Hand-over note after the visit to the line integrator

They equip surface-mount lines for electronics plants and sell the line complete. Operators still push magazines of circuit boards from machine to machine by hand. They want a laser-guided cart with a lifting conveyor that fetches a magazine at one machine and hands it over at the next. They'd take 100 a year.

**The load.** One magazine, up to 100 kg, 320 mm wide, 565 high and 355 to 535 long. Its underside has an unbroken middle rib. It goes in and out lengthwise. Ports stand on both sides of the aisle, with transfer heights from 360 to 900 mm. The load must stay put if power fails.

**Room.** At most 800 mm wide, 1,050 long and 1,400 high with the conveyor down. It has to turn round within a 1.3 m circle. Raised floors limit it to 250 kg empty.

**Duty.** Travel at 1.5 m/s. Stop within 10 mm of its mark at a port. Run six hours between charges, and charge without an operator from a 48 V dock that we'll supply with it.

**Surroundings.** Indoors, on hard floors that can be 5 mm out of flat under the cart. Boards are sensitive to static, so charge must drain to the floor. People share the aisles: the cart must stop for a person in its path, and must stop on touch at either end. If it gets stranded, staff must be able to push it clear.

**Our side.** We're a sheet-metal and machine shop. At this volume we can't carry steel moulds or press dies, and two fitters build each cart, so nothing should need more than hand tools and simple jigs.

**Design reasoning**

**What the magazine and the aisle ask for**

The magazine enters and leaves lengthwise on either side, so the conveyor must run across the cart. The longest magazine is 535 mm. Two stop pins 560 mm apart and 12 mm thick leave 548 mm between them, and the whole deck still fits a cart 700 mm wide. The ports ask for 540 mm of lift. I take 600, with the belts' top from 340 to 940 mm.

I size drive and structure for 330 kg: an empty cart of about 230 kg, and 100 kg of load.

**Turning in 1.3 m**

One steered wheel ahead of a fixed rear axle is simple, but such a cart turns about that axle. With the axle 100 mm from the tail, the nose of a 930 mm cart sweeps a radius of 830 mm, which is too much. Two driven wheels at mid-length turn the cart about its middle. The farthest corner, on the tail's switch edge, lies 340 mm out and 465 mm back, so the circle is 1,152 mm.

Four castors carry the corners. Six wheels on an uneven floor would lift a driven one, so each drive wheel hangs on a swing arm and moves about 10 mm up and down. The arm's spring has a rate near 10 N/mm and is squeezed 29 mm, which gives 300 N. It acts 310 mm from the pivot and the wheel 185 mm, so the wheel gets 500 N, or about 580 with the unit's own weight. At a friction of 0.5 the pair can pull 580 N. Accelerating 330 kg at 0.8 m/s² takes 264 N and rolling about 66 N.

That is 165 N a wheel, or 13 N m at a radius of 80 mm. A 400 W servo of 1.27 N m through a 15:1 hub reducer gives 17 N m rated and 51 at its peak. At 3,000 rpm the wheel turns at 200 rpm, or 1.68 m/s. The pivot sits only 50 mm above the floor and 185 mm ahead of the axle, so driving and braking change the wheel's load by just 50/185, or 0.27, of their force.

**Lifting from 340 mm**

A scissor lift is the obvious choice. But the conveyor is about 104 mm deep, and between its underside at 236 mm and the base's top at 207.5 there are 28 mm left, too little for folded scissors. A column at each end would avoid any overhang, but needs two screws kept in step. I put one mast in the front cabinet and let two arms reach through slots in its back wall. The electrics fill a second tower at the tail, and the bay between has no roof, so a raised magazine can stand above the cart.

The price is overhang: 981 N at 354 mm from the lift screw is 347 N m. Two size 20 profile rails take it on four blocks, 190 mm apart in height. That is about 910 N a block, against a rating of 17.8 kN. Two uprights of 60 x 40 x 2.5 tube see about 30 MPa at their screw holes. In a hand-over the near side can take up to 2.9 kN a block and 77 MPa. The base tube under it would see 1.28 × 347 N m / 3 cm³ = 150 MPa if it stood alone; how far its holes weaken it and its neighbours help must be worked out.

A belt hoist would drop the load if its belt broke. I use a 20 x 4 ball screw with the servo in line above it, for which the height limit leaves room. Load and deck weigh about 128 kg, or 1,256 N. The servo gives 1,790 N at its rated torque and lifts at 100 mm/s. Its 2 N m brake holds against the 0.8 N m that load and deck put on the screw, with no belt between them. The nut stands 74 mm ahead of the carriage, so its block spreads into a beam 210 mm wide, screwed beside the rail blocks, to keep the nut square to the screw.

The arms are 12 x 40 mm in S235. The worst case is a hand-over, with the weight over the end pulleys 305 mm out. The near arm, 170 mm out, then takes 1.4 times half the load from each side plate. At its step the rear plate's share makes about 80 MPa from the load alone, against a yield of 235. A 5 mm relief eases that corner, but the stress still peaks there at about 1.8 times as much, or 145 MPa. A clip's tapped hole weakens the arm further out, so fatigue at both has to be calculated.

**Handing over**

Two toothed belts run in grooved acetal strips. A roller deck would be lighter to drive, but a toothed belt moves the magazine without slip at the shaft. At a friction of 0.25 the load needs 245 N. The 60 W gearmotor's 7.6 N m on a 25.5 mm pitch radius gives 298 N, at 9.6 m/min. That margin is thin.

The side guides stand 330 mm apart and flare to 355 at their mouths, so a 320 mm magazine may arrive 17 mm off. Springs raise the stop pins and solenoids pull them down, so a power failure leaves a carried load held.

**People in the aisle**

A laser scanner looks out through a slot round the nose and sees about 230°. At 1.68 m/s and 1.5 m/s² the cart needs 0.94 m to brake, so only the scanner can protect at speed. For touch, the lower fascia floats on two sprung rods with 15 mm of travel and trips its switches after 2. From 0.1 m/s the cart stops in 3 mm, plus 8 for an 80 ms response, within the 13 that remain. The tail has a rubber switch edge but no scanner, so the cart reverses only to dock, at 0.05 m/s. Six more switch edges hang under the deck and its arms, where a hand could be caught.

**Making a hundred a year**

The base is a ladder of 40 x 30 x 2.5 steel tube, cut, drilled in jigs, welded and powder coated. Its walls are too thin to tap, so screws go into rivet nuts. Covers are 1.2 to 2 mm sheet, cut by laser and, unless flat, bent or rolled. This is why the front is a single-curved bow with flat facets: a double curve would need a die. The cap is a closed dish, which one bent sheet can't form, so it is ABS, vacuum-formed over a simple male tool with draft on its sides. Lamp lenses and screen bezel are printed. The lift plate is routed aluminium, tapped and reamed in one jig. Motors, reducers, rails, screw, castors, belts and most of the controls are bought. Fitting takes hand tools, jigs and a hand press.

**Cables, assembly and service**

Cables leave the tower through lined ways, run in clips through the base, and have slack at the swing arms. The deck's cables climb the back wall and hang in one drag-chain loop of 70 mm radius.

The fitters weld and coat the frame, then add castors, wheel units, ballast, bumper and scanner. The mast is built flat on its plate and stood on the base. Carriage and conveyor follow, then the cabinet's covers and the rear tower. The electrics are fitted to one plate on the bench and go in through the tower's service opening. For the battery, five screws free the rear skirt and four more the pack, which is unplugged and slides out backward.

**Check against the brief**

- Payload of 100 kg: met on lift force, and on static stress in mast and arms but not yet in the base's tubes; conveyor pull and the arms' life to be tested. In a hand-over each near castor bears about 820 N. A cart at the limit of 250 kg and its load weigh 3,434 N, of which the drive wheels take 1,160; with a far castor off the floor, one near castor bears half the rest, about 1,140 N. That would overload a 75 kg castor by half, so these are rated 125 kg, or 1,226 N. Their 30 mm trail can raise that half to 360/660, or 1,240 N, so a stronger castor must be chosen.
- Magazine sizes and port heights: met, with 548 mm between pins and belts at 340 to 940 mm.
- Load held without power: met while carried, by lift brake and sprung pins. Half way through a hand-over the magazine covers a pin and only the belts' friction holds it; to be tested. A push on the load could turn a bare gearmotor backward, so this one has a spring brake of 0.4 N m. Through the 50:1 gear it holds the belts' shaft against 20 N m, well over the motor's own 7.6.
- Size: met, 700 x 930 x 1,230 mm of 800 x 1,050 x 1,400. Turning circle: met, 1,152 mm of 1,300.
- Mass: I estimate 212 to 232 kg with 31 kg of ballast, which is under 250; to be weighed.
- Speed: met in a clear aisle, 1.68 m/s; near people and at blind corners the cart creeps, as said below.
- Stopping within 10 mm: to be tested; the guides accept more.
- Uneven floor: met for the drive wheels, with 10 mm of travel each way. The castors are rigidly mounted, so one may lift; rocking is to be tested.
- Six hours: 48 V x 45 Ah is 2.16 kWh, or 360 W on average; to be tested. Charging without an operator goes through two copper contacts at the tail; to be tested with the dock, which is ours to supply and still has to be designed.
- Static: antistatic belts and castors and an earth strap; resistance to be tested.
- Stop for a person: met driving forward, by the scanner: braking and response take 0.94 + 0.13 = 1.07 m, and it sees 25 m. Were its field muted at a port, only the bumper would guard there, so the field shrinks to just short of the port instead. The cart then does at most 0.1 m/s and stops in 3 + 8 = 11 mm, so a small field is enough. Missed in reverse, where only the edge guards, and at the tail in a turn. The tail's corners swing out over both flanks, which no single scanner can see, so each corner needs its own, for which room must be found. At a port or the dock their fields must shrink in the same way.
- Stop on touch: missed at travel speed. It holds to 0.1 m/s forward and 0.05 in reverse, where the cart stops in 1 + 4 = 5 mm of the edge's 10. From full speed a bumper would have to yield over 0.94 m, for which there is no room. So the computer slows the cart to 0.1 m/s at blind corners and whenever the scanner sees someone within 3 m ahead or 2 m to either side. At 1.5 m/s² and with the 80 ms response, slowing takes 1.13 s and 1.07 m, and in that time a person walking at 1.6 m/s comes 1.8 m nearer. That uses 2.9 of the 3 m on a guessed response, which must be measured and the distances widened to suit. The miss stays open: we must ask the integrator whether slowing near people will do.
- Pushing clear: a key switch lifts the wheel brakes. That takes power, about 20 W for the two, which a flat pack can't give. So the switch is fed by a reserve battery of 24 V x 0.8 Ah = 19 Wh, enough for nearly an hour when fresh. The effort is to be tested.

Handing over sideways, the load tips with 981 N x 105 mm = 103 N m about a castor swivelled inward, against 416 N m from an empty cart of 212 kg. The far drive wheel's spring pushes the same way as the load, so rocking at the port is to be tested too. It acts 480 mm from that castor and the near wheel's 80 mm beyond it, so they add 580 N x 400 mm = 232 N m and leave 81. Without ballast they would leave only about 20, and a floor 5 mm out of flat, which leans the cart by 1 in 80, takes about 25 with the deck up. So two sawn steel bars, 100 x 50 mm and 400 long, hang under the drive carrier just ahead of the wheel servos. They weigh 31 kg together. A 5 mm hump under the far drive wheel takes more than the lean does: it squeezes that wheel's spring 8.4 mm further, which adds 140 N at the wheel, or 67 N m, and leaves only 14. So rocking is to be tested on such a hump too. If the cart rocks, the bars must grow, for which the mass limit leaves 18 kg.

**A blind tail and weak castors**

The scanners for the tail's corners and the stronger castors aren't yet in the model that follows. They hold up its release.

design.py (build123d, millimetres) builds the pieces and their assembly, and ends with product, the parts list, where each made piece names the folder of its shop programs. Its other words: bodies: what moves as one, the first standing still; joins: how the copies of a body hold; joints: a tree, each at 0 in the pose drawn; stops: copies that meet at the end of a range; couples: gears, screws, belts and cables; followers: pushed along until they touch; rolls: how it runs on the floor; springs: their two ends; cables: drawn only; order: each copy with the way it comes from, and how far; show: about six seconds of the product at work; along: threaded on before the wire is fixed; bends: pressed aside as the other moves; carries: the load of its use; yearly: how many are made in a year; spec: the ratings, loads, sizes and flows of such a product; drives: what moves each axis; tools: tool points with their payload; unit: two parts of one bought reducer or screw. Part 1 of 6:

FILE: design.py
"""A laser-guided cart that carries circuit-board magazines on a lifting belt conveyor.

It drives toward -y. The origin is on the floor under the middle of the drive axle.
Flat pieces have their origin on their seating face, on the cart's centre line.
"""
import math
from functools import cache

from build123d import *


# ---- Outside
HALF = 350  # half the width
NOSE, TAIL = -445, 465  # the fixed skin's foremost line; the rear bumper's face
BUMPER_LEAD = 20  # the fascia stands that far ahead of the fixed skin, clear of band and buttons through its whole travel
ROOF = 1228  # the cap's screws stand 2 above it
CLEARANCE = 25
SKIN, PANEL, REAR_T = 1.2, 1.5, 2  # sheet of the towers, of the base, and of the rear skirt
BOW_R, BOW_ANGLE, BOW_FLAT = 600, 24, 7  # the bowed front, and the flat between it and each crease
CREASE_R, FACET_ANGLE, CORNER_R = 5, 45, 50
CABINET_BACK = -195
SLOT_LOW, SLOT_HIGH, SLOT_BACK = 138, 174, -232  # the scanner's slot
SHELL_LOW, SHELL_HIGH, SEAM = 206.5, 1125.5, 1  # the front shell, and the gap above and below it
SHELL_RETURN = 26  # its rear flanges
CAP_WALL, CAP_DRAFT, CAP_CHAMFER = 2.6, 1.6, 13  # the draft is the top's inset
SCREEN_W, SCREEN_H, SCREEN_Z, SCREEN_BORDER = 187, 122, 993, 3
SCREEN_SEAT, SCREEN_HOLES = 21, (202, 100)  # behind the nose; pitch across and up
BUTTON_Z, BUTTON_PITCH, BUTTON_PLATE = 897, 41, (120, 28)
TRIM = 2  # band, button plate, insert and slot floor
BAND_LOW, BAND_HIGH = 245, 282
LAMP = [(31, 266, 2), (112, 266, 2), (112, 397, 5), (63, 397, 12)]  # along the facet from the crease, height, corner radius
LAMP_FRAME, LAMP_BAR, LAMP_BARS = 3.5, 2, (287, 328, 369)
LAMP_MIDDLE, LAMP_BOARD, LAMP_HOLES, LAMP_PLUG = (88, 332), (36, 124), [(0, -56), (0, 56)], (0, 44)
LENS_BACK, LENS_POST = 6.5, 16  # depths behind the skin's face
INSERT_TOP, INSERT_HALF, INSERT_SLOPE, INSERT_R = 82, 184, 34, 18
LOW_LAMP_X, LOW_LAMP_Z, LOW_LAMP_W, LOW_LAMP_H, LOW_LAMP_EYE = 132, 50, 56, 29, 11
LOW_BOARD, LOW_HOLES, LOW_PLUG, LOW_EYE_WAY = (76, 36), [(-32, 0), (32, 0)], (18, -11), 14
SONAR_X, SONAR_Z = (-198, -66, 66, 198), 109
TOWER_FRONT, TOWER_BACK, TOWER_TOP, TOWER_R = 308, 418, 1230, 40

# ---- Base frame
TUBE_W, TUBE_H, TUBE_WALL, TUBE_R = 40, 30, 2.5, 4
FRAME_TOP = 206
FRAME_LOW, FRAME_MID, BASE_TOP = FRAME_TOP - TUBE_H, FRAME_TOP - TUBE_H / 2, FRAME_TOP + PANEL
INNER_X, OUTER_X = 195, 328
INNER_FRONT, OUTER_FRONT, FRAME_BACK = -351, -275, 448
REAR_Y = FRAME_BACK - TUBE_W / 2
CROSS_Y, LINK_Y, CROSS_HOLE_X = (-255, -185, 60), (-255, 60), 100
CASTOR_H, CASTOR_D, CASTOR_TRAIL, CASTOR_PLATE, CASTOR_HOLES = 100, 75, 30, (77, 67, 2.5), (61.5, 51.5)
FRONT_CASTOR, REAR_CASTOR = (230, -310), ((INNER_X + OUTER_X) / 2, 350)
SHELF_T, SHELF_FRONT, SHELF_HALF, BULKHEAD = 5, -385, 340, -240
SHELF_TOP = CASTOR_H + SHELF_T
GUSSET_X, SHELF_CABLE_Y, SHELF_WAY = (-290, -172, 172, 290), -300, 20
SCANNER_Y, SCANNER_W, SCANNER_HOLES = -400, 60, 44
TRAY_T, TRAY_FRONT, TRAY_BACK = 3, 140, 425
BATTERY, BATTERY_EAR, BATTERY_SOCKET = (336, 275, 138), 3, (-130, 12, 77)
BATTERY_GRIP = (100, 60, 35)  # the recess behind its handle, which leaves 50 for a hand
BATTERY_HOLES = [(x, z) for x in (-192, 192) for z in (65, 145)]
CEILING_T, CEILING_X, CEILING_Y = 2, 60, (-265, -262)  # the inner screws lie clear of the lift plate
TOP_SCREW_Y, SKIRT_SCREW_Y, SKIRT_FLANGE = (-125, 70, 230), (-140, 70, 230), (-172, 265)
WALL_SCREW_Y, PEG_Y, POST_Y = CROSS_Y[1], -230, (-222, 200)
TOWER_MIDDLE, TOWER_FOOT_T = (TOWER_FRONT + TOWER_BACK) / 2, 4
TOWER_EAR, TOWER_SCREW_OUT = 30, 21  # the tower's feet stand out before and behind it, so that their screws are driven from above
TOWER_SCREW_Y = (TOWER_FRONT - TOWER_SCREW_OUT, TOWER_BACK + TOWER_SCREW_OUT)
MIDDLE_WAY, SIDE_WAY, WAY_R = (330, 56), (84, 56), 8  # cable ways into the tower
REAR_SCREW_X, REAR_NUT = (-250, 0, 250), (334, 100)
EDGE_Z, EDGE_SCREW_X, EDGE_LEAD_X, REAR_EYE = 50, (-280, 0, 280), 225, (260, 140)
RIVET_HOLE, RIVET_HEAD, RIVET_L, RIVET_NECK = 7, 9, 9.8, 4  # countersunk rivet nuts M5: the tubes' walls are too thin to tap
BLANK_HOLE = 14  # over the drive carrier's screws
CLIP_D, CLIP_T, CLIP_SCREW = 15, 1.4, 15.5  # P-clips; from the bundle's middle to the screw
CLIP_OUT = CLIP_D / 2 + CLIP_T
CARRIER_CLIP_X, SIDE_CLIP_X, SIDE_CLIP_Y, MAST_CLIP_Z = (-60, -20, 20, 60), 334, (-100, 100), (450, 750)
SHELF_CLIP, EARTH_AT = (CARRIER_CLIP_X[2], 120), (-60, 120)  # on the shelf's upturned back

# ---- Front bumper: the fascia floats on two shoulder screws in ball bushes
BUMPER_TRAVEL, RIB_T, RIB_W = 15, 3, 45
RIB_TOP = SLOT_LOW - TRIM
PUSHED = BUMPER_LEAD - BUMPER_TRAVEL  # pushed right in, the bumper is still that far ahead
BUMPER_LUG_Y, BUMPER_LUG_T, BUMPER_ROD_X, BUMPER_SWITCH_X = -410, 12, 110, 148
BUSH_BLOCK, BUSH_HOLES, BUMPER_ROD = (40, 35, 26), (28, 21), 80
BUMPER_Z, BUSH_Y = SHELF_TOP + BUSH_BLOCK[2] / 2, BUMPER_LUG_Y + BUMPER_ROD - BUSH_BLOCK[1] / 2
BUMPER_SPRING = dict(wire=1.2, outer=14, active_coils=9, free_length=58, fitted_length=BUMPER_ROD - BUSH_BLOCK[1])
SWITCH_Y, SWITCH_HOLES, SWITCH_H, SWITCH_TRAVEL = -365, (10, 24), 20, 17
FLOOR_HOLES = [(s * x, y) for s in (-1, 1) for x, y in ((70, -419), (240, -367), (326, -257))]

# ---- Drive module
WHEEL_D, WHEEL_W, RIM_D = 160, 40, 140
AXLE_Z = WHEEL_D / 2
ARM_X, ARM_T, SPRING_Y, SWING = 228, 12, 125, 3.2
PIVOT_Y, PIVOT_Z = -185, 50  # far and low, so that driving and braking change a wheel's load by only 0.27 of their force
CARRIER_T, CARRIER_SCREW_Y = 8, (-150, 10, 115)
CARRIER_LOW = FRAME_LOW - CARRIER_T
BALLAST, BALLAST_Y, BALLAST_LOW, BALLAST_SCREW_X = (400, 50, 100), (-127, -76), 42, 188  # two bars, below the cables and ahead of the servos; without them the cart could rock in a hand-over
BALLAST_SEAT = CARRIER_LOW + CARRIER_T - 0.5 - 60  # their M6x60 screws end just below the frame's tubes
DOWEL, DOWEL_OUT, CARRIER_DOWEL_Y, MAST_DOWEL_Z = (6, 12), 4, -40, 385
DOWEL_HOLE, DOWEL_SLIP, DOWEL_PASS = 5.98, 6.1, 6.2  # pressed; slipped into a machined piece; into a tube
PIVOT_D, PIVOT_TUBE_D, PIVOT_TUBE_L, BUSH_D, BUSH_FLANGE, LUG_T = 16, 30, 70, 20, 2, 8
LUG_GAP = PIVOT_TUBE_L + 2 * BUSH_FLANGE + 0.4
PIN_L = LUG_GAP + 2 * LUG_T
SEAT_LOW, SEAT_T = 62, 8
SEAT_TOP = SEAT_LOW + SEAT_T
ROD_STOP_D, ROD_D = 24, 14
SWING_TRAVEL = round((SPRING_Y + ROD_STOP_D / 2 - PIVOT_Y) * math.sin(math.radians(SWING)))
ROD_END = SEAT_LOW - SWING_TRAVEL
WHEEL_SPRING = dict(wire=4.5, outer=40, active_coils=9, free_length=127, fitted_length=CARRIER_LOW - SEAT_TOP)  # 580 N a wheel; the castors keep nearly half of the empty cart
REDUCER_RATIO, REDUCER_PILOT, REDUCER_PCD, REDUCER_FACE = 15, 78, 95, -10
HUB_D, HUB_PCD, HUB_SEAT, RIM_SINK = 108, 124, 26, 10
SERVO_W, SERVO_L, SERVO_FLANGE, SERVO_PILOT, SERVO_PCD, SERVO_SHAFT = 60, 135, 8, 50, 70, 14  # the usual 60 mm servo flange
COLLAR_D, COLLAR_BORE, COLLAR_Z, COLLAR_SLIT, COLLAR_ROOM = 30, SERVO_SHAFT + 0.02, (-4, 12), 1, 36  # the reducer's input is a clamp collar, bored F7 for the servo's shaft
COLLAR_SCREW, ACCESS_D, ACCESS_FLAT = (-11, 4, 6), 8, 52  # the seat of its screw; the plugged hole over that, and the flat at its mouth
ACCESS_MOUTH = (COLLAR_SCREW[0], ACCESS_FLAT, COLLAR_SCREW[2])

# ---- Lift
STROKE, OVERTRAVEL = 600, 3  # the limit sensors trip half way into the overtravel, the buffers end it
PAD, PAD_T, FOOT_T, FOOT_HOLES = (50, 130), 10, 8, (26, 104)
MAST_Y, MAST_DEPTH, MAST_HEAD_T, MAST_HEAD_HOLES = -290, 60, 4, (-50, 50)
PAD_Y, MAST_LOW, MAST_TOP = INNER_FRONT + PAD[1] / 2, FRAME_TOP + PAD_T + FOOT_T, ROOF - CAP_WALL - MAST_HEAD_T
MAST_SCREW_Z, MAST_LUG_X, MAST_LUG_T, HEAD_RIB_Z = (290, 480, 670, 860, 1050), 240, 5, 1118
PLATE_T, PLATE_LOW, PLATE_HIGH, PLATE_HALF, WINDOW_HALF = 12, 228, 1110, INNER_X + TUBE_W / 2, 110
PLATE_FRONT = MAST_Y + MAST_DEPTH / 2
PLATE_BACK = PLATE_FRONT + PLATE_T
RAIL_X, RAIL_L, RAIL_PITCH, RAIL_H, RAIL_SINK, GUIDE_H = 140, 880, 60, 17.5, 8.5, 30  # size 20 profile rail
RAIL_Z = PLATE_LOW + RAIL_L / 2
RAIL_HOLES = [k * RAIL_PITCH for k in range(-7, 8)]
RAIL_W, DATUM_OUT = 20, 3  # the left rail is the master: it is pushed against three dowels
DATUM_POINTS = [(-RAIL_X - (RAIL_W + DOWEL[0]) / 2, RAIL_Z + z) for z in RAIL_HOLES[1::6]]
BLOCK_Z, BLOCK_HOLES = (272, 462), (32, 36)
CARRIAGE_T, CARRIAGE_HALF, CARRIAGE_LOW, CARRIAGE_HIGH = 8, 190, 236, 500  # nothing rigid on the deck comes within 25 of the base
CARRIAGE_FRONT = PLATE_BACK + GUIDE_H
CARRIAGE_BACK = CARRIAGE_FRONT + CARRIAGE_T
SCREW_D, SCREW_LEAD, SCREW_LOW, SCREW_HIGH, JOURNAL = 20, 4, 280, 970, 15
SUPPORT_H, FIXED_Z, FLOATING_Z = 32, SCREW_HIGH + 17.5, SCREW_LOW - 8
SCREW_Y = PLATE_FRONT - SUPPORT_H
FLOATING_HOLES, FLOATING_SEAT = [(s * 27, FLOATING_Z) for s in (-1, 1)], 38
# The servo stands on the fixed support and is keyed to the screw, so its brake holds the deck with no belt between
FIXED_FOOT, FIXED_HOLE_X, LIFT_SERVO_Z = 13, 38, 1068
FIXED_HOLES, FIXED_DOWELS = ([(s * FIXED_HOLE_X, FIXED_Z + z) for s in (-1, 1) for z in heights] for heights in ((-2, 68), (33,)))
DRIVE_END, COUPLING_D, COUPLING_HUB, COUPLING_Z = 12, 34, 24, SCREW_HIGH + 66
COUPLING_SCREWS = ((DRIVE_END, -13), (SERVO_SHAFT, 13))  # each hub's bore, and the height of its set screw
NUT_D, NUT_PCD, NUT_ANGLES, NUT_FLANGE = 36, 47, (0, 45, 135, 180, 225, 315), 10
NUT_BLOCK_Z, NUT_BLOCK_W, NUT_BLOCK_H, NUT_BLOCK_NOSE = 310, 64, 40, 28
NUT_BEAM_HALF, NUT_BEAM_END, NUT_BEAM_SCREW_X = WINDOW_HALF - 5, 26, 92  # the nut block's back passes the lift plate's window
NUT_BLOCK_HOLES = [(s * NUT_BEAM_SCREW_X, z) for s in (-1, 1) for z in (10, 30)]
CARRIAGE_WINDOW_HALF = 70
BUFFER_H, BUFFER_X = 10, 20
WINDOW_LOW, WINDOW_HIGH = NUT_BLOCK_Z - OVERTRAVEL - BUFFER_H, NUT_BLOCK_Z + NUT_BLOCK_H + STROKE + OVERTRAVEL + BUFFER_H
FLAG_Z, LIMIT_X, LIMIT_HOLES = (330, 360), -201, (-13, 13)  # the carriage's flag, which the limit sensors see
LIMIT_Z = (FLAG_Z[0] - OVERTRAVEL / 2, FLAG_Z[1] + STROKE + OVERTRAVEL / 2)

DECK_Y, DECK_HALF, END_TOP, DECK_TOP, HORN_TOP, GUIDE_TOP = 62, 345, 322, 342, 362, 364
SIDE_IN, SIDE_T, DECK_T = 180, 10, 2
LIFT_ARM_X, LIFT_ARM_T, LIFT_ARM_TOP, LIFT_ARM_ROOT = 170, 12, 276, 440
ARM_END_Z, ARM_STEP_Z, ARM_ROOT_Z, ARM_DOWEL_Z = (246, 266), (293, 306), (256, 340, 420), (298, 380)
ARM_RELIEF_R = 5  # the arm's top runs out into a round relief in its step, so the loaded corner has no notch and the side plate still sits square
TOOTH_PITCH, BELT_BACK, BELT_TOOTH = 5, 1.2, 2.45  # HTD 5M; from a belt's pitch line to its back and to its teeth's tips
STRAND_Y, BELT_W, PULLEY_TEETH, PULLEY_W, PULLEY_X = 150, 25, 32, 29, 305
SHAFT_Z, SHAFT_D, IDLER_D = 313, 16, 46
PULLEY_R = PULLEY_TEETH * TOOTH_PITCH / math.tau
BELT_TOP = SHAFT_Z + PULLEY_R + BELT_BACK
TENSION = 3  # the idlers' axle slides that far each way, and its two screws clamp it
BEARING_BORE, BEARING_D, BEARING_W, BEARING_RELIEF = 15, 28, 7, 24  # 6902-2RS
SEAT_TIGHT, SHAFT_TIGHT = BEARING_D - 0.02, BEARING_BORE + 0.01  # N7 and k5, for the ring that turns
SEAT_SLIP, SHAFT_SLIP, END_FLOAT = BEARING_D + 0.02, BEARING_BORE - 0.02, 0.3  # for the ring that stands
AXLE_D, AXLE_END, SPACER_L = 18, SIDE_IN - STRAND_Y + PULLEY_W / 2, PULLEY_W - 2 * BEARING_W
KEY_W, KEY_L, KEY_SINK = 5, 20, 3  # DIN 6885 A
STRIP_T, STRIP_FLOOR, STRIP_HALF, STRIP_SCREW_X, STRIP_SCREW_Y = 5, 3, 272, (-240, 0, 240), 171
ANGLE, ANGLE_HALF, ANGLE_SCREW_X = (60, 20, 3), 280, (-240, -120, 0, 120, 240)
ANGLE_TOP = SHAFT_Z + IDLER_D / 2 - STRIP_FLOOR
ANGLE_SCREW_Z = ANGLE_TOP - 12
GUIDE_Y, GUIDE_HALF, GUIDE_FLARE, GUIDE_SCREW_X = 165, 270, 12.5, (-240, -80, 80, 240)
COVER_LOW, COVER_TOP, COVER_SCREW_Y = ANGLE_TOP, ANGLE_TOP + DECK_T, 127
COVER_HOLES = [(x, s * COVER_SCREW_Y) for s in (-1, 1) for x in STRIP_SCREW_X]
RAMP_ANGLE, RAMP_TIP, RAMP_SLOT = 20, DECK_HALF + DECK_T / 2, 16  # the cover's ends slope down onto the deck's ends, and lead in a magazine that comes up to 15 low
RAMP_KNEE = RAMP_TIP - (COVER_LOW - END_TOP) / math.tan(math.radians(RAMP_ANGLE))
DECK_EYE_X, RAMP_EYE = 150, 17  # on the centre line, under the magazine's unbroken rib: two eyes centre it, and one on each ramp sees it leave
DECK_EDGE, EDGE_DROP = 15, 20  # switch edges hang that far below the deck's ends, sides and arms: they trip in 3, and the lift stops in 8 more
END_SCREW_Z, DECK_CLIP_Y = (255, 305), -105
DECK_TEETH, DECK_BELT_TEETH, DECK_CENTRES, DECK_MOTOR_ANGLE, DECK_BELT_Y = 22, 56, 85, 20, 88  # the motor's belt pulls 430 N, and 860 at a stall; it bears 960
DECK_MOTOR = (PULLEY_X - DECK_CENTRES * math.cos(math.radians(DECK_MOTOR_ANGLE)), 60, SHAFT_Z - DECK_CENTRES * math.sin(math.radians(DECK_MOTOR_ANGLE)))
GEAR_D, GEAR_PILOT, GEAR_PCD, GEAR_SHAFT, MOTOR_PLATE_T = 62, 32, 52, 14, 12
KEY_Y = (-STRAND_Y, DECK_BELT_Y - 4, STRAND_Y)
STOP_X, STOP_STROKE, STOP_D, STOP_COLLAR, STOP_BRACKET_T = 280, 25, 12, 3, 3
SOLENOID_TOP, PLUNGER_TOP, SOLENOID_HOLES, STOP_HOLES = 282, 290, (-15, 15), [(y, 300) for y in (-25, 25)]
STOP_SEAT = SOLENOID_TOP + STOP_BRACKET_T
STOP_SPRING = dict(wire=0.9, outer=15, active_coils=12, free_length=70, fitted_length=COVER_LOW - STOP_COLLAR - STOP_SEAT)
# The deck's cables climb the back wall in clips; from there the drag chain hangs in one loop and rises into the deck's bracket
CHAIN_D, CHAIN_R, CHAIN_LOW, CHAIN_Z, CHAIN_HOLES = 22, 70, 230, (970, 310), (-20, 20)
CHAIN_X, CHAIN_OUT = (80 - 2 * CHAIN_R, 80), (DECK_Y - SIDE_IN - SIDE_T - CABINET_BACK) / 2
RISER_X, WALL_CLIP_Z = -115, (310, 530, 750, 970)
DECK_WAY, DECK_WAY_D, GROMMET_Y, GROMMET_HOLE = (130, 260), 24, -148, 28
MAGAZINE, HAND_OVER = (400, 320, 565), 600  # the load, and the pulleys' turn that brings it to the deck's end
WALL_SLOT, WALL_SLOT_TOP, WALL_SCREW_X, WALL_SCREW_Z = 20, 1070, 336, (400, 740, 1080)
WALL_FLANGE, WALL_RIB, WALL_RIB_OUT, WALL_RIB_Z = (320, 25), (15, 20), 27, (211, 1122)  # a flange along the wall's top, and an angle on each side of each slot
BRUSH_W, BRUSH_T = 24, 1.5

# ---- Rear tower and its electrical plate; places are across (+x) and up
OPENING, SERVICE_LAP, SERVICE_Z = (560, 680), 22, 660
SERVICE_HOLES = [(s * (OPENING[0] / 2 + 11), SERVICE_Z + z) for s in (-1, 1) for z in (-330, -110, 110, 330)]
DEVICE_OPENING, DEVICE_Z, DEVICE_T = (OPENING[0], 140), 1120, 2  # the devices are fitted to their panel on the bench
DEVICE_HOLES = [(x, DEVICE_Z + s * (DEVICE_OPENING[1] / 2 + 11)) for s in (-1, 1) for x in (-270, -90, 90, 270)]
PLATE_SIZE, PLATE_STANDOFF, BOARD_STANDOFF, ELECTRIC_T = (520, 640), 12, 8, 2
PLATE_HOLES = [(x, SERVICE_Z + z) for x in (-248, 248) for z in (-308, 10, 308)]
ELECTRIC_Y = TOWER_FRONT + PLATE_STANDOFF + ELECTRIC_T
UNIT_FOOT = 3
UNITS = {  # width, height, depth, places
    "Main fuse": (30, 70, 35, [(-220, 420)]),
    "Charge fuse": (30, 70, 35, [(-185, 420)]),
    "Supply fuse": (30, 70, 35, [(-150, 420)]),
    "Contactor": (44, 54, 55, [(-105, 420), (-55, 420), (-5, 420)]),
    "Drive fuses": (70, 54, 35, [(65, 420)]),
    "Busbar": (110, 26, 25, [(175, 420)]),
    "Servo drive": (85, 130, 34, [(-185, 590), (-80, 590), (25, 590)]),
    "Conveyor drive": (66, 100, 30, [(125, 590)]),
    "Safety relay": (68, 100, 45, [(210, 590)]),
    "Converter 24 V": (160, 90, 38, [(-145, 755)]),
    "Converter 12 V": (100, 70, 30, [(20, 755)]),
    "Control fuses": (70, 54, 35, [(140, 755)]),
    "Reserve battery": (68, 110, 50, [(217, 755)]),
    "Computer": (190, 110, 50, [(-125, 895)]),
}
CONTROLLER, CONTROLLER_AT, CONTROLLER_HOLES = (140, 90), (140, 880), [(x, y) for x in (-65, 0, 65) for y in (-40, 40)]
CONTROLLER_PLUGS = {"nose": (-44, -37), "deck": (-17, -37), "mast": (21, -37), "safety": (48, -37), "right eye": (-53, 37), "left eye": (-40, 37), "drives": (-27, 37), "computer": (-14, 37), "fan": (20, 37), "supply": (50, 37)}
BOARD_T = 1.6
JUNCTION, JUNCTION_HOLES = (100, 30, 18), (-57, 57)  # junction boxes under the shelf, in the cabinet and on the deck
NOSE_BOX_Y, MAST_BOX_AT, DECK_BOX_AT = -345, (110, 1045), (25, 260)
ISOLATOR_AT, SPEAKER_AT, KEY_AT, STOP_BUTTON_AT, SOCKET_AT, FAN_AT, AERIAL_AT = ((x, DEVICE_Z) for x in (-235, -150, -75, 0, 75, 160, 245))
CABINET_STOP_AT, BACKING = (275, 1030), (80, 2)  # a disc behind the thin wall spreads the blow on its emergency stop
FAN_HOLES, SPEAKER_HOLES = 71.5, 53
CHARGE_Z, CHARGE_BLOCK, CHARGE_X, CHARGE_SCREW_X, CONTACT_D = 258, (170, 56, 15), 32, 72, 40

# ---- Ways, places and tools of the trade
UP, DOWN, LEFT, RIGHT, FRONT, BACK = (0, 0, 1), (0, 0, -1), (-1, 0, 0), (1, 0, 0), (0, -1, 0), (0, 1, 0)
SIDES = (-1, 1)
LOW, HIGH = (Align.CENTER, Align.CENTER, Align.MIN), (Align.CENTER, Align.CENTER, Align.MAX)
CUT = Mode.SUBTRACT
PITCH = {3: 0.5, 4: 0.7, 5: 0.8, 6: 1, 8: 1.25}
PASS = {3: 3.4, 4: 4.5, 5: 5.5, 6: 6.6, 8: 9}  # clearance holes
LEAD_IN = 0.5
CLINCH_HOLE = {4: 5.4, 5: 6.4, 6: 8.7}
STANDOFF_HOLE = {3: 4.2, 4: 7.1}


def sin(degrees):
    return math.sin(math.radians(degrees))


def cos(degrees):
    return math.cos(math.radians(degrees))


def facing(point, way):
    """A place on a face, its z pointing out of the face; on upright faces its y points up."""
    across = RIGHT if way[2] else (-way[1], way[0], 0)
    return Plane(point, across, way).location


def grid(across, along):
    return [(i * across / 2, j * along / 2) for i in SIDES for j in SIDES]


def circle_of(diameter, angles):
    return [(diameter / 2 * cos(a), diameter / 2 * sin(a)) for a in angles]


def both(*points):
    """The points, and their twins on the left."""
    return [(s * x, *rest) for s in SIDES for x, *rest in points]


def on_bow(x, z):
    """A place on the bowed skin."""
    return Pos(0, NOSE + BOW_R) * Rot(0, 0, math.degrees(math.asin(x / BOW_R))) * facing((0, -BOW_R, z), FRONT)


def crease(inset=0.0):
    """Where the right crease lies, that far inside the skin."""
    r, flat = BOW_R - inset, max(BOW_FLAT - inset * math.tan(math.radians(FACET_ANGLE - BOW_ANGLE) / 2), 1)
    return r * sin(BOW_ANGLE) + flat * cos(BOW_ANGLE), NOSE + BOW_R - r * cos(BOW_ANGLE) + flat * sin(BOW_ANGLE)


def on_facet(side, along=0, z=0):
    """A place on a corner facet, measured from its crease."""
    x, y = crease()
    return facing((side * x, y, 0), (side * sin(FACET_ANGLE), -cos(FACET_ANGLE), 0)) * Pos(side * along, z)


def contour(*corners):
    """A face with straight sides; a corner is (x, y) or (x, y, radius)."""
    with BuildSketch() as sketch:
        Polygon(*[c[:2] for c in corners], align=None)
        for x, y, *radius in corners:
            if radius and radius[0]:
                fillet(sketch.vertices().sort_by_distance((x, y, 0))[0], radius[0])
    return sketch.sketch


def symmetric(*corners):
    """The same, from the corners of its right half."""
    return contour(*corners, *[(-x, *rest) for x, *rest in corners[::-1]])


def folded(points, thickness, radius):
    """The section of a bent sheet whose one face runs through the points; the metal lies to their left."""
    ways = [(Vector(b) - Vector(a)).normalized() for a, b in zip(points, points[1:])]
    near, far = [], []
    for point, a, b in zip(points, [ways[0], *ways], [*ways, ways[-1]]):
        shift, turn = (a + b) * (thickness / (1 + a.dot(b))), a.cross(b).Z
        radii = (0, 0) if abs(turn) < 1e-6 else (radius + thickness, radius) if turn > 0 else (radius, radius + thickness)
        near.append((*point, radii[0]))
        far.append((point[0] - shift.Y, point[1] + shift.X, radii[1]))
    return contour(*near, *far[::-1])


def plan(inset, back, back_r=0.0):
    """The cabinet's outline from above, that far inside its skin, cut off at y = back."""
    x, y = crease(inset)
    side, r = HALF - inset, BOW_R - inset
    bow = (r * sin(BOW_ANGLE), NOSE + BOW_R - r * cos(BOW_ANGLE))
    corners = [(x, y, max(CREASE_R - inset, 1.5)), (side, y + (side - x) * math.tan(math.radians(FACET_ANGLE)), CORNER_R - inset), (side, back, back_r)]
    with BuildSketch() as sketch:
        with BuildLine():
            ThreePointArc((-bow[0], bow[1]), (0, NOSE + inset), bow)
            Polyline(bow, *[c[:2] for c in corners], *[(-c[0], c[1]) for c in corners[::-1]], (-bow[0], bow[1]))
        make_face()
        for x, y, radius in both(*corners):
            if radius:
                fillet(sketch.vertices().sort_by_distance((x, y, 0))[0], radius)
    return sketch.sketch


def block(x, y, z, mode=Mode.ADD):
    """A box between two values on each axis."""
    with Locations((min(x), min(y), min(z))):
        Box(abs(x[1] - x[0]), abs(y[1] - y[0]), abs(z[1] - z[0]), align=Align.MIN, mode=mode)


def barrel(diameter, z0, z1, mode=Mode.ADD):
    """A cylinder on the z axis."""
    with Locations((0, 0, z0)):
        Cylinder(diameter / 2, z1 - z0, align=LOW, mode=mode)


def drill(points, way, diameter, depth):
    """Holes into a face that looks that way."""
    with Locations(*[facing(p, way) for p in points]):
        Cylinder(diameter / 2, depth, align=HIGH, mode=CUT)


def tap(points, way, size, depth):
    """Blind tapped holes, drilled three pitches deeper."""
    drill(points, way, size, depth)
    drill(points, way, round(size - PITCH[size], 1), depth + 3 * PITCH[size])


def lead_in(point, way, diameter):
    """The chamfer at a bore's mouth."""
    with Locations(facing(point, way)):
        Cone(diameter / 2, diameter / 2 + LEAD_IN, LEAD_IN, align=HIGH, mode=CUT)


def pierce(points, diameter):
    """Holes in the sketch that is being drawn."""
    with Locations(*points):
        Circle(diameter / 2, mode=CUT)


def turned(profile):
    """Revolves a half section of (radius, z) points about z."""
    revolve(Plane.XZ * contour(*profile), Axis.Z)


def threads(points, way, size, depth, male=False, pitch=None):
    """The threads of a piece, for the parts list."""
    return [{"male": male, "d": size, "pitch": pitch or PITCH[size], "from": list(p), "to": [a - depth * b for a, b in zip(p, way)]} for p in points]


def at_z(points, z):
    return [(x, y, z) for x, y in points]


def at_y(points, y):
    return [(x, y, z) for x, z in points]


# ---- Base frame: a ladder of tubes, welded with the castor seats and the battery tray
def tube(width, height, start, end):
    """A length of rectangular tube along y."""
    with BuildSketch(Plane.XZ.offset(-end)) as section:
        RectangleRounded(width, height, TUBE_R)
        RectangleRounded(width - 2 * TUBE_WALL, height - 2 * TUBE_WALL, TUBE_R - TUBE_WALL, mode=CUT)
    extrude(section.sketch, end - start)


def rivet_holes(points, way):
    drill(points, way, RIVET_HOLE, TUBE_WALL)
    with Locations(*[facing(p, way) for p in points]):
        Cone(RIVET_HOLE / 2, RIVET_HEAD / 2, (RIVET_HEAD - RIVET_HOLE) / 2, align=HIGH, mode=CUT)


def tube_nuts(stations, x=0):
    rivet_holes([(x, y, TUBE_H / 2) for y in stations], UP)


def tube_seats(stations, size, access, x=0):
    """A screw's hole in the lower wall, and the hole above it that its head and key pass."""
    drill([(x, y, TUBE_H / 2) for y in stations], UP, access, TUBE_WALL)
    drill([(x, y, -TUBE_H / 2) for y in stations], DOWN, PASS[size], TUBE_WALL)


@cache
def make_outer_tube():
    with BuildPart() as part:
        tube(TUBE_W, TUBE_H, OUTER_FRONT, FRAME_BACK)
        tube_nuts([PEG_Y, WALL_SCREW_Y, *SKIRT_SCREW_Y, *TOWER_SCREW_Y])
        rivet_holes(both(*[(SIDE_CLIP_X - CLIP_SCREW - OUTER_X, y, -TUBE_H / 2) for y in SIDE_CLIP_Y]), DOWN)  # one row for the left tube, one for the right
        tube_seats([CEILING_Y[1]], 5, 11)
    return part.part


@cache
def make_inner_tube():
    with BuildPart() as part:
        tube(TUBE_W, TUBE_H, INNER_FRONT, FRAME_BACK - TUBE_W)
        tube_nuts([*TOP_SCREW_Y, TOWER_SCREW_Y[0]])
        tube_seats(CARRIER_SCREW_Y, 8, BLANK_HOLE + 4)
        drill([(0, CARRIER_DOWEL_Y, -TUBE_H / 2)], DOWN, DOWEL_PASS, TUBE_WALL)
    return part.part


@cache
def make_cross_tube():
    with BuildPart() as part:
        tube(TUBE_W, TUBE_H, TUBE_W / 2 - INNER_X, INNER_X - TUBE_W / 2)
        tube_nuts([-CROSS_HOLE_X, CROSS_HOLE_X])
        tube_seats([-CEILING_X, CEILING_X], 5, 11, CEILING_Y[0] - CROSS_Y[0])
    return part.part


@cache
def make_link_tube():
    half = (OUTER_X - INNER_X - TUBE_W) / 2
    with BuildPart() as part:
        tube(TUBE_W, TUBE_H, -half, half)
        drill([(0, 0, -TUBE_H / 2)], DOWN, 4.5, TUBE_WALL)  # vent
    return part.part


def make_rear_tube():
    with BuildPart() as part:
        tube(TUBE_W, TUBE_H, TUBE_W / 2 - OUTER_X, OUTER_X - TUBE_W / 2)
        tube_nuts([-INNER_X, INNER_X], TOWER_SCREW_Y[1] - REAR_Y)
        rivet_holes([(TUBE_W / 2, y, 0) for y in REAR_SCREW_X], RIGHT)
    return part.part


def castor_holes(x, y):
    return [(x + i, y + j) for i, j in grid(*CASTOR_HOLES)]


SCANNER_POINTS = [(x, SCANNER_Y + y) for x, y in grid(SCANNER_HOLES, SCANNER_HOLES)]
BUSH_POINTS = both(*[(BUMPER_ROD_X + x, BUSH_Y + y) for x, y in grid(*BUSH_HOLES)])
SHELF_WAYS = [(x, SHELF_CABLE_Y) for x in (-BUMPER_SWITCH_X, 0, BUMPER_SWITCH_X)]
SWITCH_POINTS = both(*[(BUMPER_SWITCH_X, SWITCH_Y + y) for y in SWITCH_HOLES])


def make_front_shelf():
    """Carries the front castors, the scanner and the bumper; its upturned back closes the scanner's slot."""
    tongue, rear = SCANNER_W / 2 + 4, BULKHEAD + SHELF_T
    with BuildPart() as part:
        extrude(Plane.YZ * folded([(SCANNER_Y - tongue, 0), (rear, 0), (rear, FRAME_LOW - CASTOR_H)], SHELF_T, SHELF_T), SHELF_HALF, both=True)
        extrude(symmetric((tongue, SCANNER_Y - tongue, 5), (tongue, SHELF_FRONT, 5), (250, SHELF_FRONT, 10), (SHELF_HALF, -295, 10), (SHELF_HALF, rear)), FRAME_LOW, mode=Mode.INTERSECT)
        drill(at_z(both(*castor_holes(*FRONT_CASTOR)), 0), DOWN, PASS[8], SHELF_T)
        drill(at_z(SCANNER_POINTS, 0), DOWN, PASS[4], SHELF_T)
        drill(at_z(BUSH_POINTS, 0), DOWN, PASS[5], SHELF_T)
        drill(at_z(SWITCH_POINTS + [(x, NOSE_BOX_Y) for x in JUNCTION_HOLES], 0), DOWN, 4, SHELF_T)
        drill(at_z(SHELF_WAYS, 0), DOWN, SHELF_WAY, SHELF_T)
        drill([(x, rear, z - CASTOR_H) for x, z in ((SHELF_CLIP[0] - CLIP_SCREW, SHELF_CLIP[1]), EARTH_AT)], BACK, 5, SHELF_T)
    return part.part


@cache
def make_shelf_gusset():
    with BuildPart() as part:
        extrude(Plane.YZ * contour((-6, 0), (0, 6), (0, 26), (-30, 26), (-95, 8), (-95, 0)), SHELF_T / 2, both=True)
    return part.part


@cache
def make_skirt_post():
    """Stands just behind a skirt and takes a kick."""
    out, low = HALF - PANEL - 0.5 - OUTER_X, CLEARANCE + 7 - FRAME_LOW
    with BuildPart() as part:
        extrude(Plane.XZ * contour((TUBE_R - TUBE_W / 2, 0), (out - 14, low, 3), (out, low, 3), (out, 0)), SHELF_T / 2, both=True)
    return part.part


@cache
def make_castor_bracket():
    half, high = (OUTER_X - INNER_X + SHELF_T) / 2, FRAME_LOW - CASTOR_H
    with BuildPart() as part:
        extrude(Plane.XZ * folded([(-half, high), (-half, 0), (half, 0), (half, high)], SHELF_T, SHELF_T), 42, both=True)
        drill(at_z(castor_holes(0, 0), 0), DOWN, PASS[8], SHELF_T)
    return part.part


def make_battery_tray():
    half, top, ear = INNER_X - TUBE_W / 2, FRAME_MID - CLEARANCE, (20, 140)
    end = TRAY_BACK - 2 * TRAY_T
    with BuildPart() as part:
        extrude(Plane.XZ.offset(-(end - 4)) * folded([(-half, top), (-half, 0), (half, 0), (half, top)], TRAY_T, TRAY_T), end - 4 - TRAY_FRONT)
        block((-half, half), (FRAME_BACK - TUBE_W - 8, end), (FRAME_LOW - CLEARANCE - 4, top), CUT)  # passes under the rear tube
        flange = Pos(0, 0, ear[0]) * folded([(half, end - 20), (half, TRAY_BACK - TRAY_T), (half + 30, TRAY_BACK - TRAY_T)], TRAY_T, TRAY_T)
        extrude(flange, ear[1] - ear[0])
        extrude(flange.mirror(Plane.YZ), ear[1] - ear[0], dir=UP)
        drill([(x, TRAY_BACK, z - CLEARANCE) for x, z in BATTERY_HOLES], BACK, CLINCH_HOLE[6], TRAY_T)
    return part.part


@cache
def make_mast_pad():
    with BuildPart() as part:
        with BuildSketch():
            RectangleRounded(*PAD, 4)
            pierce(grid(*FOOT_HOLES), 8)
        extrude(amount=PAD_T)
    return part.part


# ---- Base covers
CEILING_POINTS = both((CEILING_X, CEILING_Y[0]), (OUTER_X, CEILING_Y[1]))
WALL_POINTS = both((OUTER_X, WALL_SCREW_Y), (CROSS_HOLE_X, WALL_SCREW_Y))
TOP_POINTS = both(*[(INNER_X, y) for y in TOP_SCREW_Y], (CROSS_HOLE_X, CROSS_Y[2]))
TOWER_POINTS = both(*[(x, y) for x in (INNER_X, OUTER_X) for y in TOWER_SCREW_Y])
SKIRT_POINTS = both(*[(OUTER_X, y) for y in SKIRT_SCREW_Y])
CARRIER_POINTS = both(*[(INNER_X, y) for y in CARRIER_SCREW_Y])
BALLAST_POINTS = both(*[(BALLAST_SCREW_X, y) for y in BALLAST_Y])


def make_base_top():
    notch = OUTER_X - TUBE_W / 2 - 1
    with BuildPart() as part:
        with BuildSketch():
            add(symmetric((HALF, CABINET_BACK - SKIN), (HALF, SKIRT_FLANGE[0] - 1), (notch, SKIRT_FLANGE[0] - 1), (notch, SKIRT_FLANGE[1] + 1), (HALF, SKIRT_FLANGE[1] + 1), (HALF, FRAME_BACK + REAR_T, 2)))
            pierce(WALL_POINTS + TOP_POINTS + TOWER_POINTS, PASS[5])
            pierce(CARRIER_POINTS, BLANK_HOLE)
            pierce([(RISER_X, GROMMET_Y)], GROMMET_HOLE)
            for x, size in ((0, MIDDLE_WAY), *both((REAR_CASTOR[0], SIDE_WAY))):
                with Locations((x, TOWER_MIDDLE)):
                    RectangleRounded(*size, WAY_R, mode=CUT)
        extrude(amount=PANEL)
    return part.part


@cache
def make_right_skirt():
    top, edge = BASE_TOP - CLEARANCE, SHELL_LOW - SEAM - CLEARANCE
    end = FRAME_BACK - 2 * PANEL - 3
    with BuildPart() as part:
        extrude(Plane.XZ.offset(-end) * folded([(-18, 0), (0, 0), (0, edge)], PANEL, PANEL), end - SLOT_BACK)
        for y in SKIRT_FLANGE:  # bend reliefs
            block((-PANEL, 0), (y - 2, y + 2), (top - 2 * PANEL - 1, top), CUT)
        block((-PANEL, 0), SKIRT_FLANGE, (top - 2 * PANEL - 1, top), CUT)
        extrude(Plane.XZ.offset(-SKIRT_FLANGE[1]) * folded([(0, top - 20), (0, top), (OUTER_X - TUBE_W / 2 - HALF, top)], PANEL, PANEL), SKIRT_FLANGE[1] - SKIRT_FLANGE[0])
        extrude(Pos(0, 0, 10) * folded([(0, end - 10), (0, FRAME_BACK), (-28, FRAME_BACK)], PANEL, PANEL), FRAME_LOW - CLEARANCE - 12)  # takes the rear skirt
        drill([(OUTER_X - HALF, y, top) for y in SKIRT_SCREW_Y], UP, PASS[5], PANEL)
        drill([(REAR_NUT[0] - HALF, FRAME_BACK, REAR_NUT[1] - CLEARANCE)], BACK, CLINCH_HOLE[5], PANEL)
    return part.part


def make_left_skirt():
    with BuildPart() as part:
        add(make_right_skirt().mirror(Plane.YZ))
    return part.part


REAR_POINTS = [(x, FRAME_MID) for x in REAR_SCREW_X]


def make_rear_skirt():  # comes off to draw the battery
    half, relief = HALF - 30, CLEARANCE + 3 * REAR_T
    with BuildPart() as part:
        with BuildSketch(Plane.XZ):
            add(symmetric((half + 2, relief), (half + 2, CLEARANCE), (HALF, CLEARANCE, 2), (HALF, SHELL_LOW - SEAM, 2)))
            pierce(REAR_POINTS + both(REAR_NUT) + [(x, EDGE_Z) for x in EDGE_SCREW_X], PASS[5])
            pierce(both(REAR_EYE), 12.2)
            pierce([(EDGE_LEAD_X, EDGE_Z)], 8)
        extrude(amount=-REAR_T)
        extrude(Plane.YZ * folded([(-14, CLEARANCE), (REAR_T, CLEARANCE), (REAR_T, relief + 2)], REAR_T, REAR_T), half, both=True)  # spreads a knock on the switch edge
    return part.part


def make_slot_strip():
    """The white strip above the scanner's slot."""
    with BuildPart() as part:
        extrude(plan(0, SLOT_BACK - 0.5) - plan(SKIN, 0), SHELL_LOW - SEAM - SLOT_HIGH)
    return part.part


def make_slot_ceiling():
    notch = SCANNER_W / 2 + 4
    with BuildPart() as part:
        with BuildSketch():
            add(plan(SKIN, BULKHEAD - 1))
            add(symmetric((notch, SCANNER_Y - notch, 8), (notch, 0)), mode=CUT)
            pierce(CEILING_POINTS, CLINCH_HOLE[5])
        extrude(amount=CEILING_T)
    return part.part


# ---- Front bumper: drawn on the cabinet's outline, and set ahead of it by its lead
def make_fascia():
    high = SLOT_LOW - CLEARANCE
    middle = INSERT_HALF - INSERT_SLOPE / 2
    with BuildPart() as part:
        extrude(plan(0, SLOT_BACK + PUSHED - 1) - plan(SKIN, 0), high)
        top = INSERT_TOP - CLEARANCE
        block((-middle + 40, middle - 40), (NOSE - 1, NOSE + 40), (0, top), CUT)  # the trapezoid
        for s in SIDES:
            end = contour((-s * 60, 0), (s * INSERT_SLOPE / 2, 0), (-s * INSERT_SLOPE / 2, top, INSERT_R), (-s * 60, top))
            extrude(on_bow(s * middle, 0) * end, 10, both=True, mode=CUT)
        with Locations(*[on_bow(x, SONAR_Z - CLEARANCE) for x in SONAR_X]):
            Cylinder(8.1, 10, mode=CUT)
    return part.part


def make_fascia_rib():
    notch = SCANNER_W / 2 + 4
    with BuildPart() as part:
        with BuildSketch():
            add(plan(SKIN, BULKHEAD + PUSHED))
            add(plan(RIB_W, 0), mode=CUT)
            add(symmetric((notch, SCANNER_Y - notch + PUSHED, 5), (notch, 0)), mode=CUT)
            pierce(FLOOR_HOLES, 3)
        extrude(amount=RIB_T)
    return part.part


@cache
def make_bumper_lug():  # takes a shoulder screw and presses a switch
    with BuildPart() as part:
        with BuildSketch(Plane.XZ):
            add(contour((-15, -12, 3), (BUMPER_SWITCH_X - BUMPER_ROD_X + 10, -12, 3), (BUMPER_SWITCH_X - BUMPER_ROD_X + 10, RIB_TOP - RIB_T - BUMPER_Z), (-15, RIB_TOP - RIB_T - BUMPER_Z)))
            pierce([(0, 0)], 8)
        extrude(amount=BUMPER_LUG_T / 2, both=True)
    return part.part


def make_slot_floor():
    with BuildPart() as part:
        with BuildSketch():
            add(plan(SKIN + 0.3, BULKHEAD + PUSHED - 1))
            with Locations((0, SCANNER_Y + PUSHED + BUMPER_TRAVEL / 2)):
                RectangleRounded(SCANNER_W + 6, SCANNER_W + 6 + BUMPER_TRAVEL, 6, mode=CUT)
            pierce(FLOOR_HOLES, PASS[3])
        extrude(amount=TRIM)
    return part.part


def low_lamp_outline(grow=0.0):
    """A low lamp's dome, about its eye."""
    half, low = LOW_LAMP_W / 2 + grow, -LOW_LAMP_EYE - grow
    with BuildSketch() as sketch:
        with BuildLine():
            Polyline((-half, low + 5), (-half, low), (half, low), (half, low + 5))
            ThreePointArc((half, low + 5), (0, LOW_LAMP_H - LOW_LAMP_EYE + grow), (-half, low + 5))
        make_face()
        fillet(sketch.vertices().sort_by(Axis.Y)[:2], 3)
    return sketch.sketch


def bowed(inset, low, high, half_angle):
    """A piece of trim that follows the bow, its face that far inside the skin's."""
    section = Pos(0, NOSE + BOW_R) * Rot(0, 0, -90 - half_angle) * (Plane.XZ * contour((BOW_R - inset - TRIM, low), (BOW_R - inset, low), (BOW_R - inset, high), (BOW_R - inset - TRIM, high)))
    revolve(section, Axis((0, NOSE + BOW_R, 0), UP), 2 * half_angle)


def make_insert():
    """The dark panel behind the fascia's trapezoid."""
    with BuildPart() as part:
        bowed(SKIN, 0, INSERT_TOP + 12 - CLEARANCE, 19.5)
        for s in SIDES:
            extrude(on_bow(s * LOW_LAMP_X, LOW_LAMP_Z + LOW_LAMP_EYE - CLEARANCE) * low_lamp_outline(0.3), 10, both=True, mode=CUT)
    return part.part


def lens_posts(points):
    """Posts for a lamp's board."""
    with Locations(*points):
        barrel(7, -LENS_POST, -LENS_BACK)
    drill(at_z(points, -LENS_POST), DOWN, 2.3, 9.4)


@cache
def make_low_lens():
    with BuildPart() as part:
        with BuildSketch(Plane.XY.offset(-LENS_BACK)):  # flange, bonded behind the insert
            with Locations((0, 3)):
                RectangleRounded(LOW_BOARD[0], LOW_LAMP_H + 12, 4)
        extrude(amount=LENS_BACK)
        with Locations(Pos(0, 0, -BOW_R) * Rot(90, 0, 0)):
            Cylinder(BOW_R - SKIN - TRIM, 100, mode=Mode.INTERSECT)
        extrude(Pos(0, 0, -LENS_BACK) * low_lamp_outline(), LENS_BACK - 1)
        lens_posts(LOW_HOLES)
        barrel(12.4, -LENS_BACK, 0, CUT)
    return part.part


@cache
def make_low_lamp_board():
    with BuildPart() as part:
        with BuildSketch():
            RectangleRounded(*LOW_BOARD, 2)
            pierce(LOW_HOLES, 3.2)
            pierce([(0, 0)], LOW_EYE_WAY)
        extrude(amount=BOARD_T)
    return part.part


# ---- Drive module: two sprung swing arms under one carrier
@cache
def make_ballast_bar():
    long, wide, high = BALLAST
    with BuildPart() as part:
        Box(long, wide, high, align=LOW)
        drill(both((BALLAST_SCREW_X, 0, 0)), DOWN, 12, BALLAST_SEAT - BALLAST_LOW)  # for head and key
        drill(both((BALLAST_SCREW_X, 0, high)), UP, PASS[6], high)
    return part.part


@cache
def make_ballast_sleeve():  # keeps the bars clear of the cables under the carrier
    with BuildPart() as part:
        turned(ring(20, PASS[6], CARRIER_LOW - BALLAST_LOW - BALLAST[2]))
    return part.part


def make_drive_carrier():
    inside, outside, ear = INNER_X - 17, ARM_X + 22, ARM_X + PIN_L / 2 + 8
    with BuildPart() as part:
        with BuildSketch():
            add(symmetric((ear, PIVOT_Y - 30, 8), (ear, PIVOT_Y + 32, 8), (outside, PIVOT_Y + 45, 8), (outside, SPRING_Y + 25, 8), (inside, SPRING_Y + 25, 8), (inside, CROSS_Y[2] + 15, 8)))
            add(symmetric((inside - 8, PIVOT_Y + 5, 15), (inside - 8, CROSS_Y[2] - 15, 15)), mode=CUT)
            pierce(CARRIER_POINTS, 8)
            pierce([(x + CLIP_SCREW, CROSS_Y[2]) for x in CARRIER_CLIP_X], 5)
            pierce(both((ARM_X, SPRING_Y)), PASS[8])
            pierce(both((INNER_X, CARRIER_DOWEL_Y)), DOWEL_HOLE)
            pierce(BALLAST_POINTS, 6)
        extrude(amount=CARRIER_T)
    return part.part


@cache
def make_pivot_lug():
    top = CARRIER_LOW - PIVOT_Z
    with BuildPart() as part:
        with BuildSketch(Plane.YZ):
            add(symmetric((18, -18, 14), (25, top)))
            pierce([(0, 0)], PIVOT_D)
        extrude(amount=LUG_T / 2, both=True)
    return part.part


REDUCER_POINTS = circle_of(REDUCER_PCD, range(0, 360, 60))
HUB_POINTS = circle_of(HUB_PCD, range(0, 360, 45))
SERVO_POINTS = circle_of(SERVO_PCD, range(45, 360, 90))


@cache
def make_swing_arm():
    seat, end, pivot = SEAT_LOW - AXLE_Z, SPRING_Y - 21, PIVOT_Z - AXLE_Z
    with BuildPart() as part:
        with BuildSketch(Plane.YZ):
            add(contour((PIVOT_Y - 24, pivot - 22, 20), (30, -55, 50), (end, -42, 5), (end, seat), (64, seat), (52, 56, 45), (-25, 56, 50), (PIVOT_Y - 24, pivot + 18, 20)))
            pierce([(0, 0)], REDUCER_PILOT)
            pierce(REDUCER_POINTS, PASS[6])
            pierce([(PIVOT_Y, pivot)], PIVOT_TUBE_D + 0.3)
        extrude(amount=ARM_T / 2, both=True)
    return part.part


@cache
def make_spring_seat():
    with BuildPart() as part:
        with BuildSketch():
            add(symmetric((13, -55, 3), (23, -15, 10), (23, 24, 12)))
            pierce([(0, 0)], ROD_D + 4.5)
        extrude(amount=SEAT_T)
    return part.part

def ring(outer, inner, length, edge=0.5):
    """The half section of a ring with broken edges."""
    a, b = inner / 2, outer / 2
    return [(a + edge, 0), (b - edge, 0), (b, edge), (b, length - edge), (b - edge, length), (a + edge, length), (a, length - edge), (a, edge)]


def stepped(*steps, edge=0.5):
    """The half section of a solid turned piece, from (diameter, z of its upper end) upward of z = 0; outside edges are broken."""
    points, z, last = [(0, 0)], 0, 0
    for k, (d, end) in enumerate(steps):
        after = steps[k + 1][0] if k + 1 < len(steps) else 0
        points += [(d / 2 - edge, z), (d / 2, z + edge)] if d > last + 2 * edge else [(d / 2, z)]
        points += [(d / 2, end - edge), (d / 2 - edge, end)] if d > after + 2 * edge else [(d / 2, end)]
        z, last = end, d
    return [*points, (0, z)]


END_THREAD = 18  # depth of the M8 threads in pins, rods and axles
PIVOT_TUBE = ring(PIVOT_TUBE_D, BUSH_D, PIVOT_TUBE_L)
PIVOT_PIN = stepped((PIVOT_D - 0.04, PIN_L), (21, PIN_L + 4))
SPRING_ROD = stepped((ROD_D, SEAT_TOP + SWING_TRAVEL - ROD_END), (ROD_STOP_D, CARRIER_LOW - ROD_END))
RIM = ring(RIM_D, HUB_D + 0.05, WHEEL_W, 1)


@cache
def make_pivot_tube():
    with BuildPart() as part:
        turned(PIVOT_TUBE)
    return part.part


@cache
def make_pivot_pin():
    with BuildPart() as part:
        turned(PIVOT_PIN)
        tap([(0, 0, 0)], DOWN, 8, END_THREAD)
    return part.part


@cache
def make_spring_rod():
    """Guides the spring; its shoulder ends the bump and the washer on its tip ends the droop."""
    with BuildPart() as part:
        turned(SPRING_ROD)
        tap([(0, 0, 0)], DOWN, 8, END_THREAD)
        tap([(0, 0, CARRIER_LOW - ROD_END)], UP, 8, END_THREAD)
    return part.part


@cache
def make_rim():
    with BuildPart() as part:
        turned(RIM)
        with Locations(*at_z(HUB_POINTS, WHEEL_W)):
            CounterBoreHole(PASS[6] / 2, 5.5, RIM_SINK)
    return part.part


def coil(spring):
    barrel(spring["outer"], 0, spring["fitted_length"])
    barrel(spring["outer"] - 2 * spring["wire"], 0, spring["fitted_length"], CUT)


@cache
def make_wheel_spring():
    with BuildPart() as part:
        coil(WHEEL_SPRING)
    return part.part


@cache
def make_bumper_spring():
    with BuildPart() as part:
        coil(BUMPER_SPRING)
    return part.part


# ---- Lift: two welded uprights carry a plate with the rails and the ball screw
@cache
def make_mast_foot():
    with BuildPart() as part:
        with BuildSketch():
            RectangleRounded(*PAD, 4)
            pierce(grid(*FOOT_HOLES), PASS[8])
        extrude(amount=FOOT_T)
    return part.part


@cache
def make_upright():
    with BuildPart() as part:
        with BuildSketch():
            RectangleRounded(TUBE_W, MAST_DEPTH, TUBE_R)
            RectangleRounded(TUBE_W - 2 * TUBE_WALL, MAST_DEPTH - 2 * TUBE_WALL, TUBE_R - TUBE_WALL, mode=CUT)
        extrude(amount=MAST_TOP - MAST_LOW)
        drill([(0, MAST_DEPTH / 2, z - MAST_LOW) for z in MAST_SCREW_Z], BACK, PASS[8], TUBE_WALL)
        drill([(0, -MAST_DEPTH / 2, z - MAST_LOW) for z in MAST_SCREW_Z], FRONT, 15, TUBE_WALL)  # for head and key
        drill([(0, MAST_DEPTH / 2, MAST_DOWEL_Z - MAST_LOW)], BACK, DOWEL_PASS, TUBE_WALL)
    return part.part


@cache
def make_mast_head():
    with BuildPart() as part:
        with BuildSketch():
            RectangleRounded(PAD[0], 124, 8)
            pierce([(0, y) for y in MAST_HEAD_HOLES], 4)
        extrude(amount=MAST_HEAD_T)
    return part.part
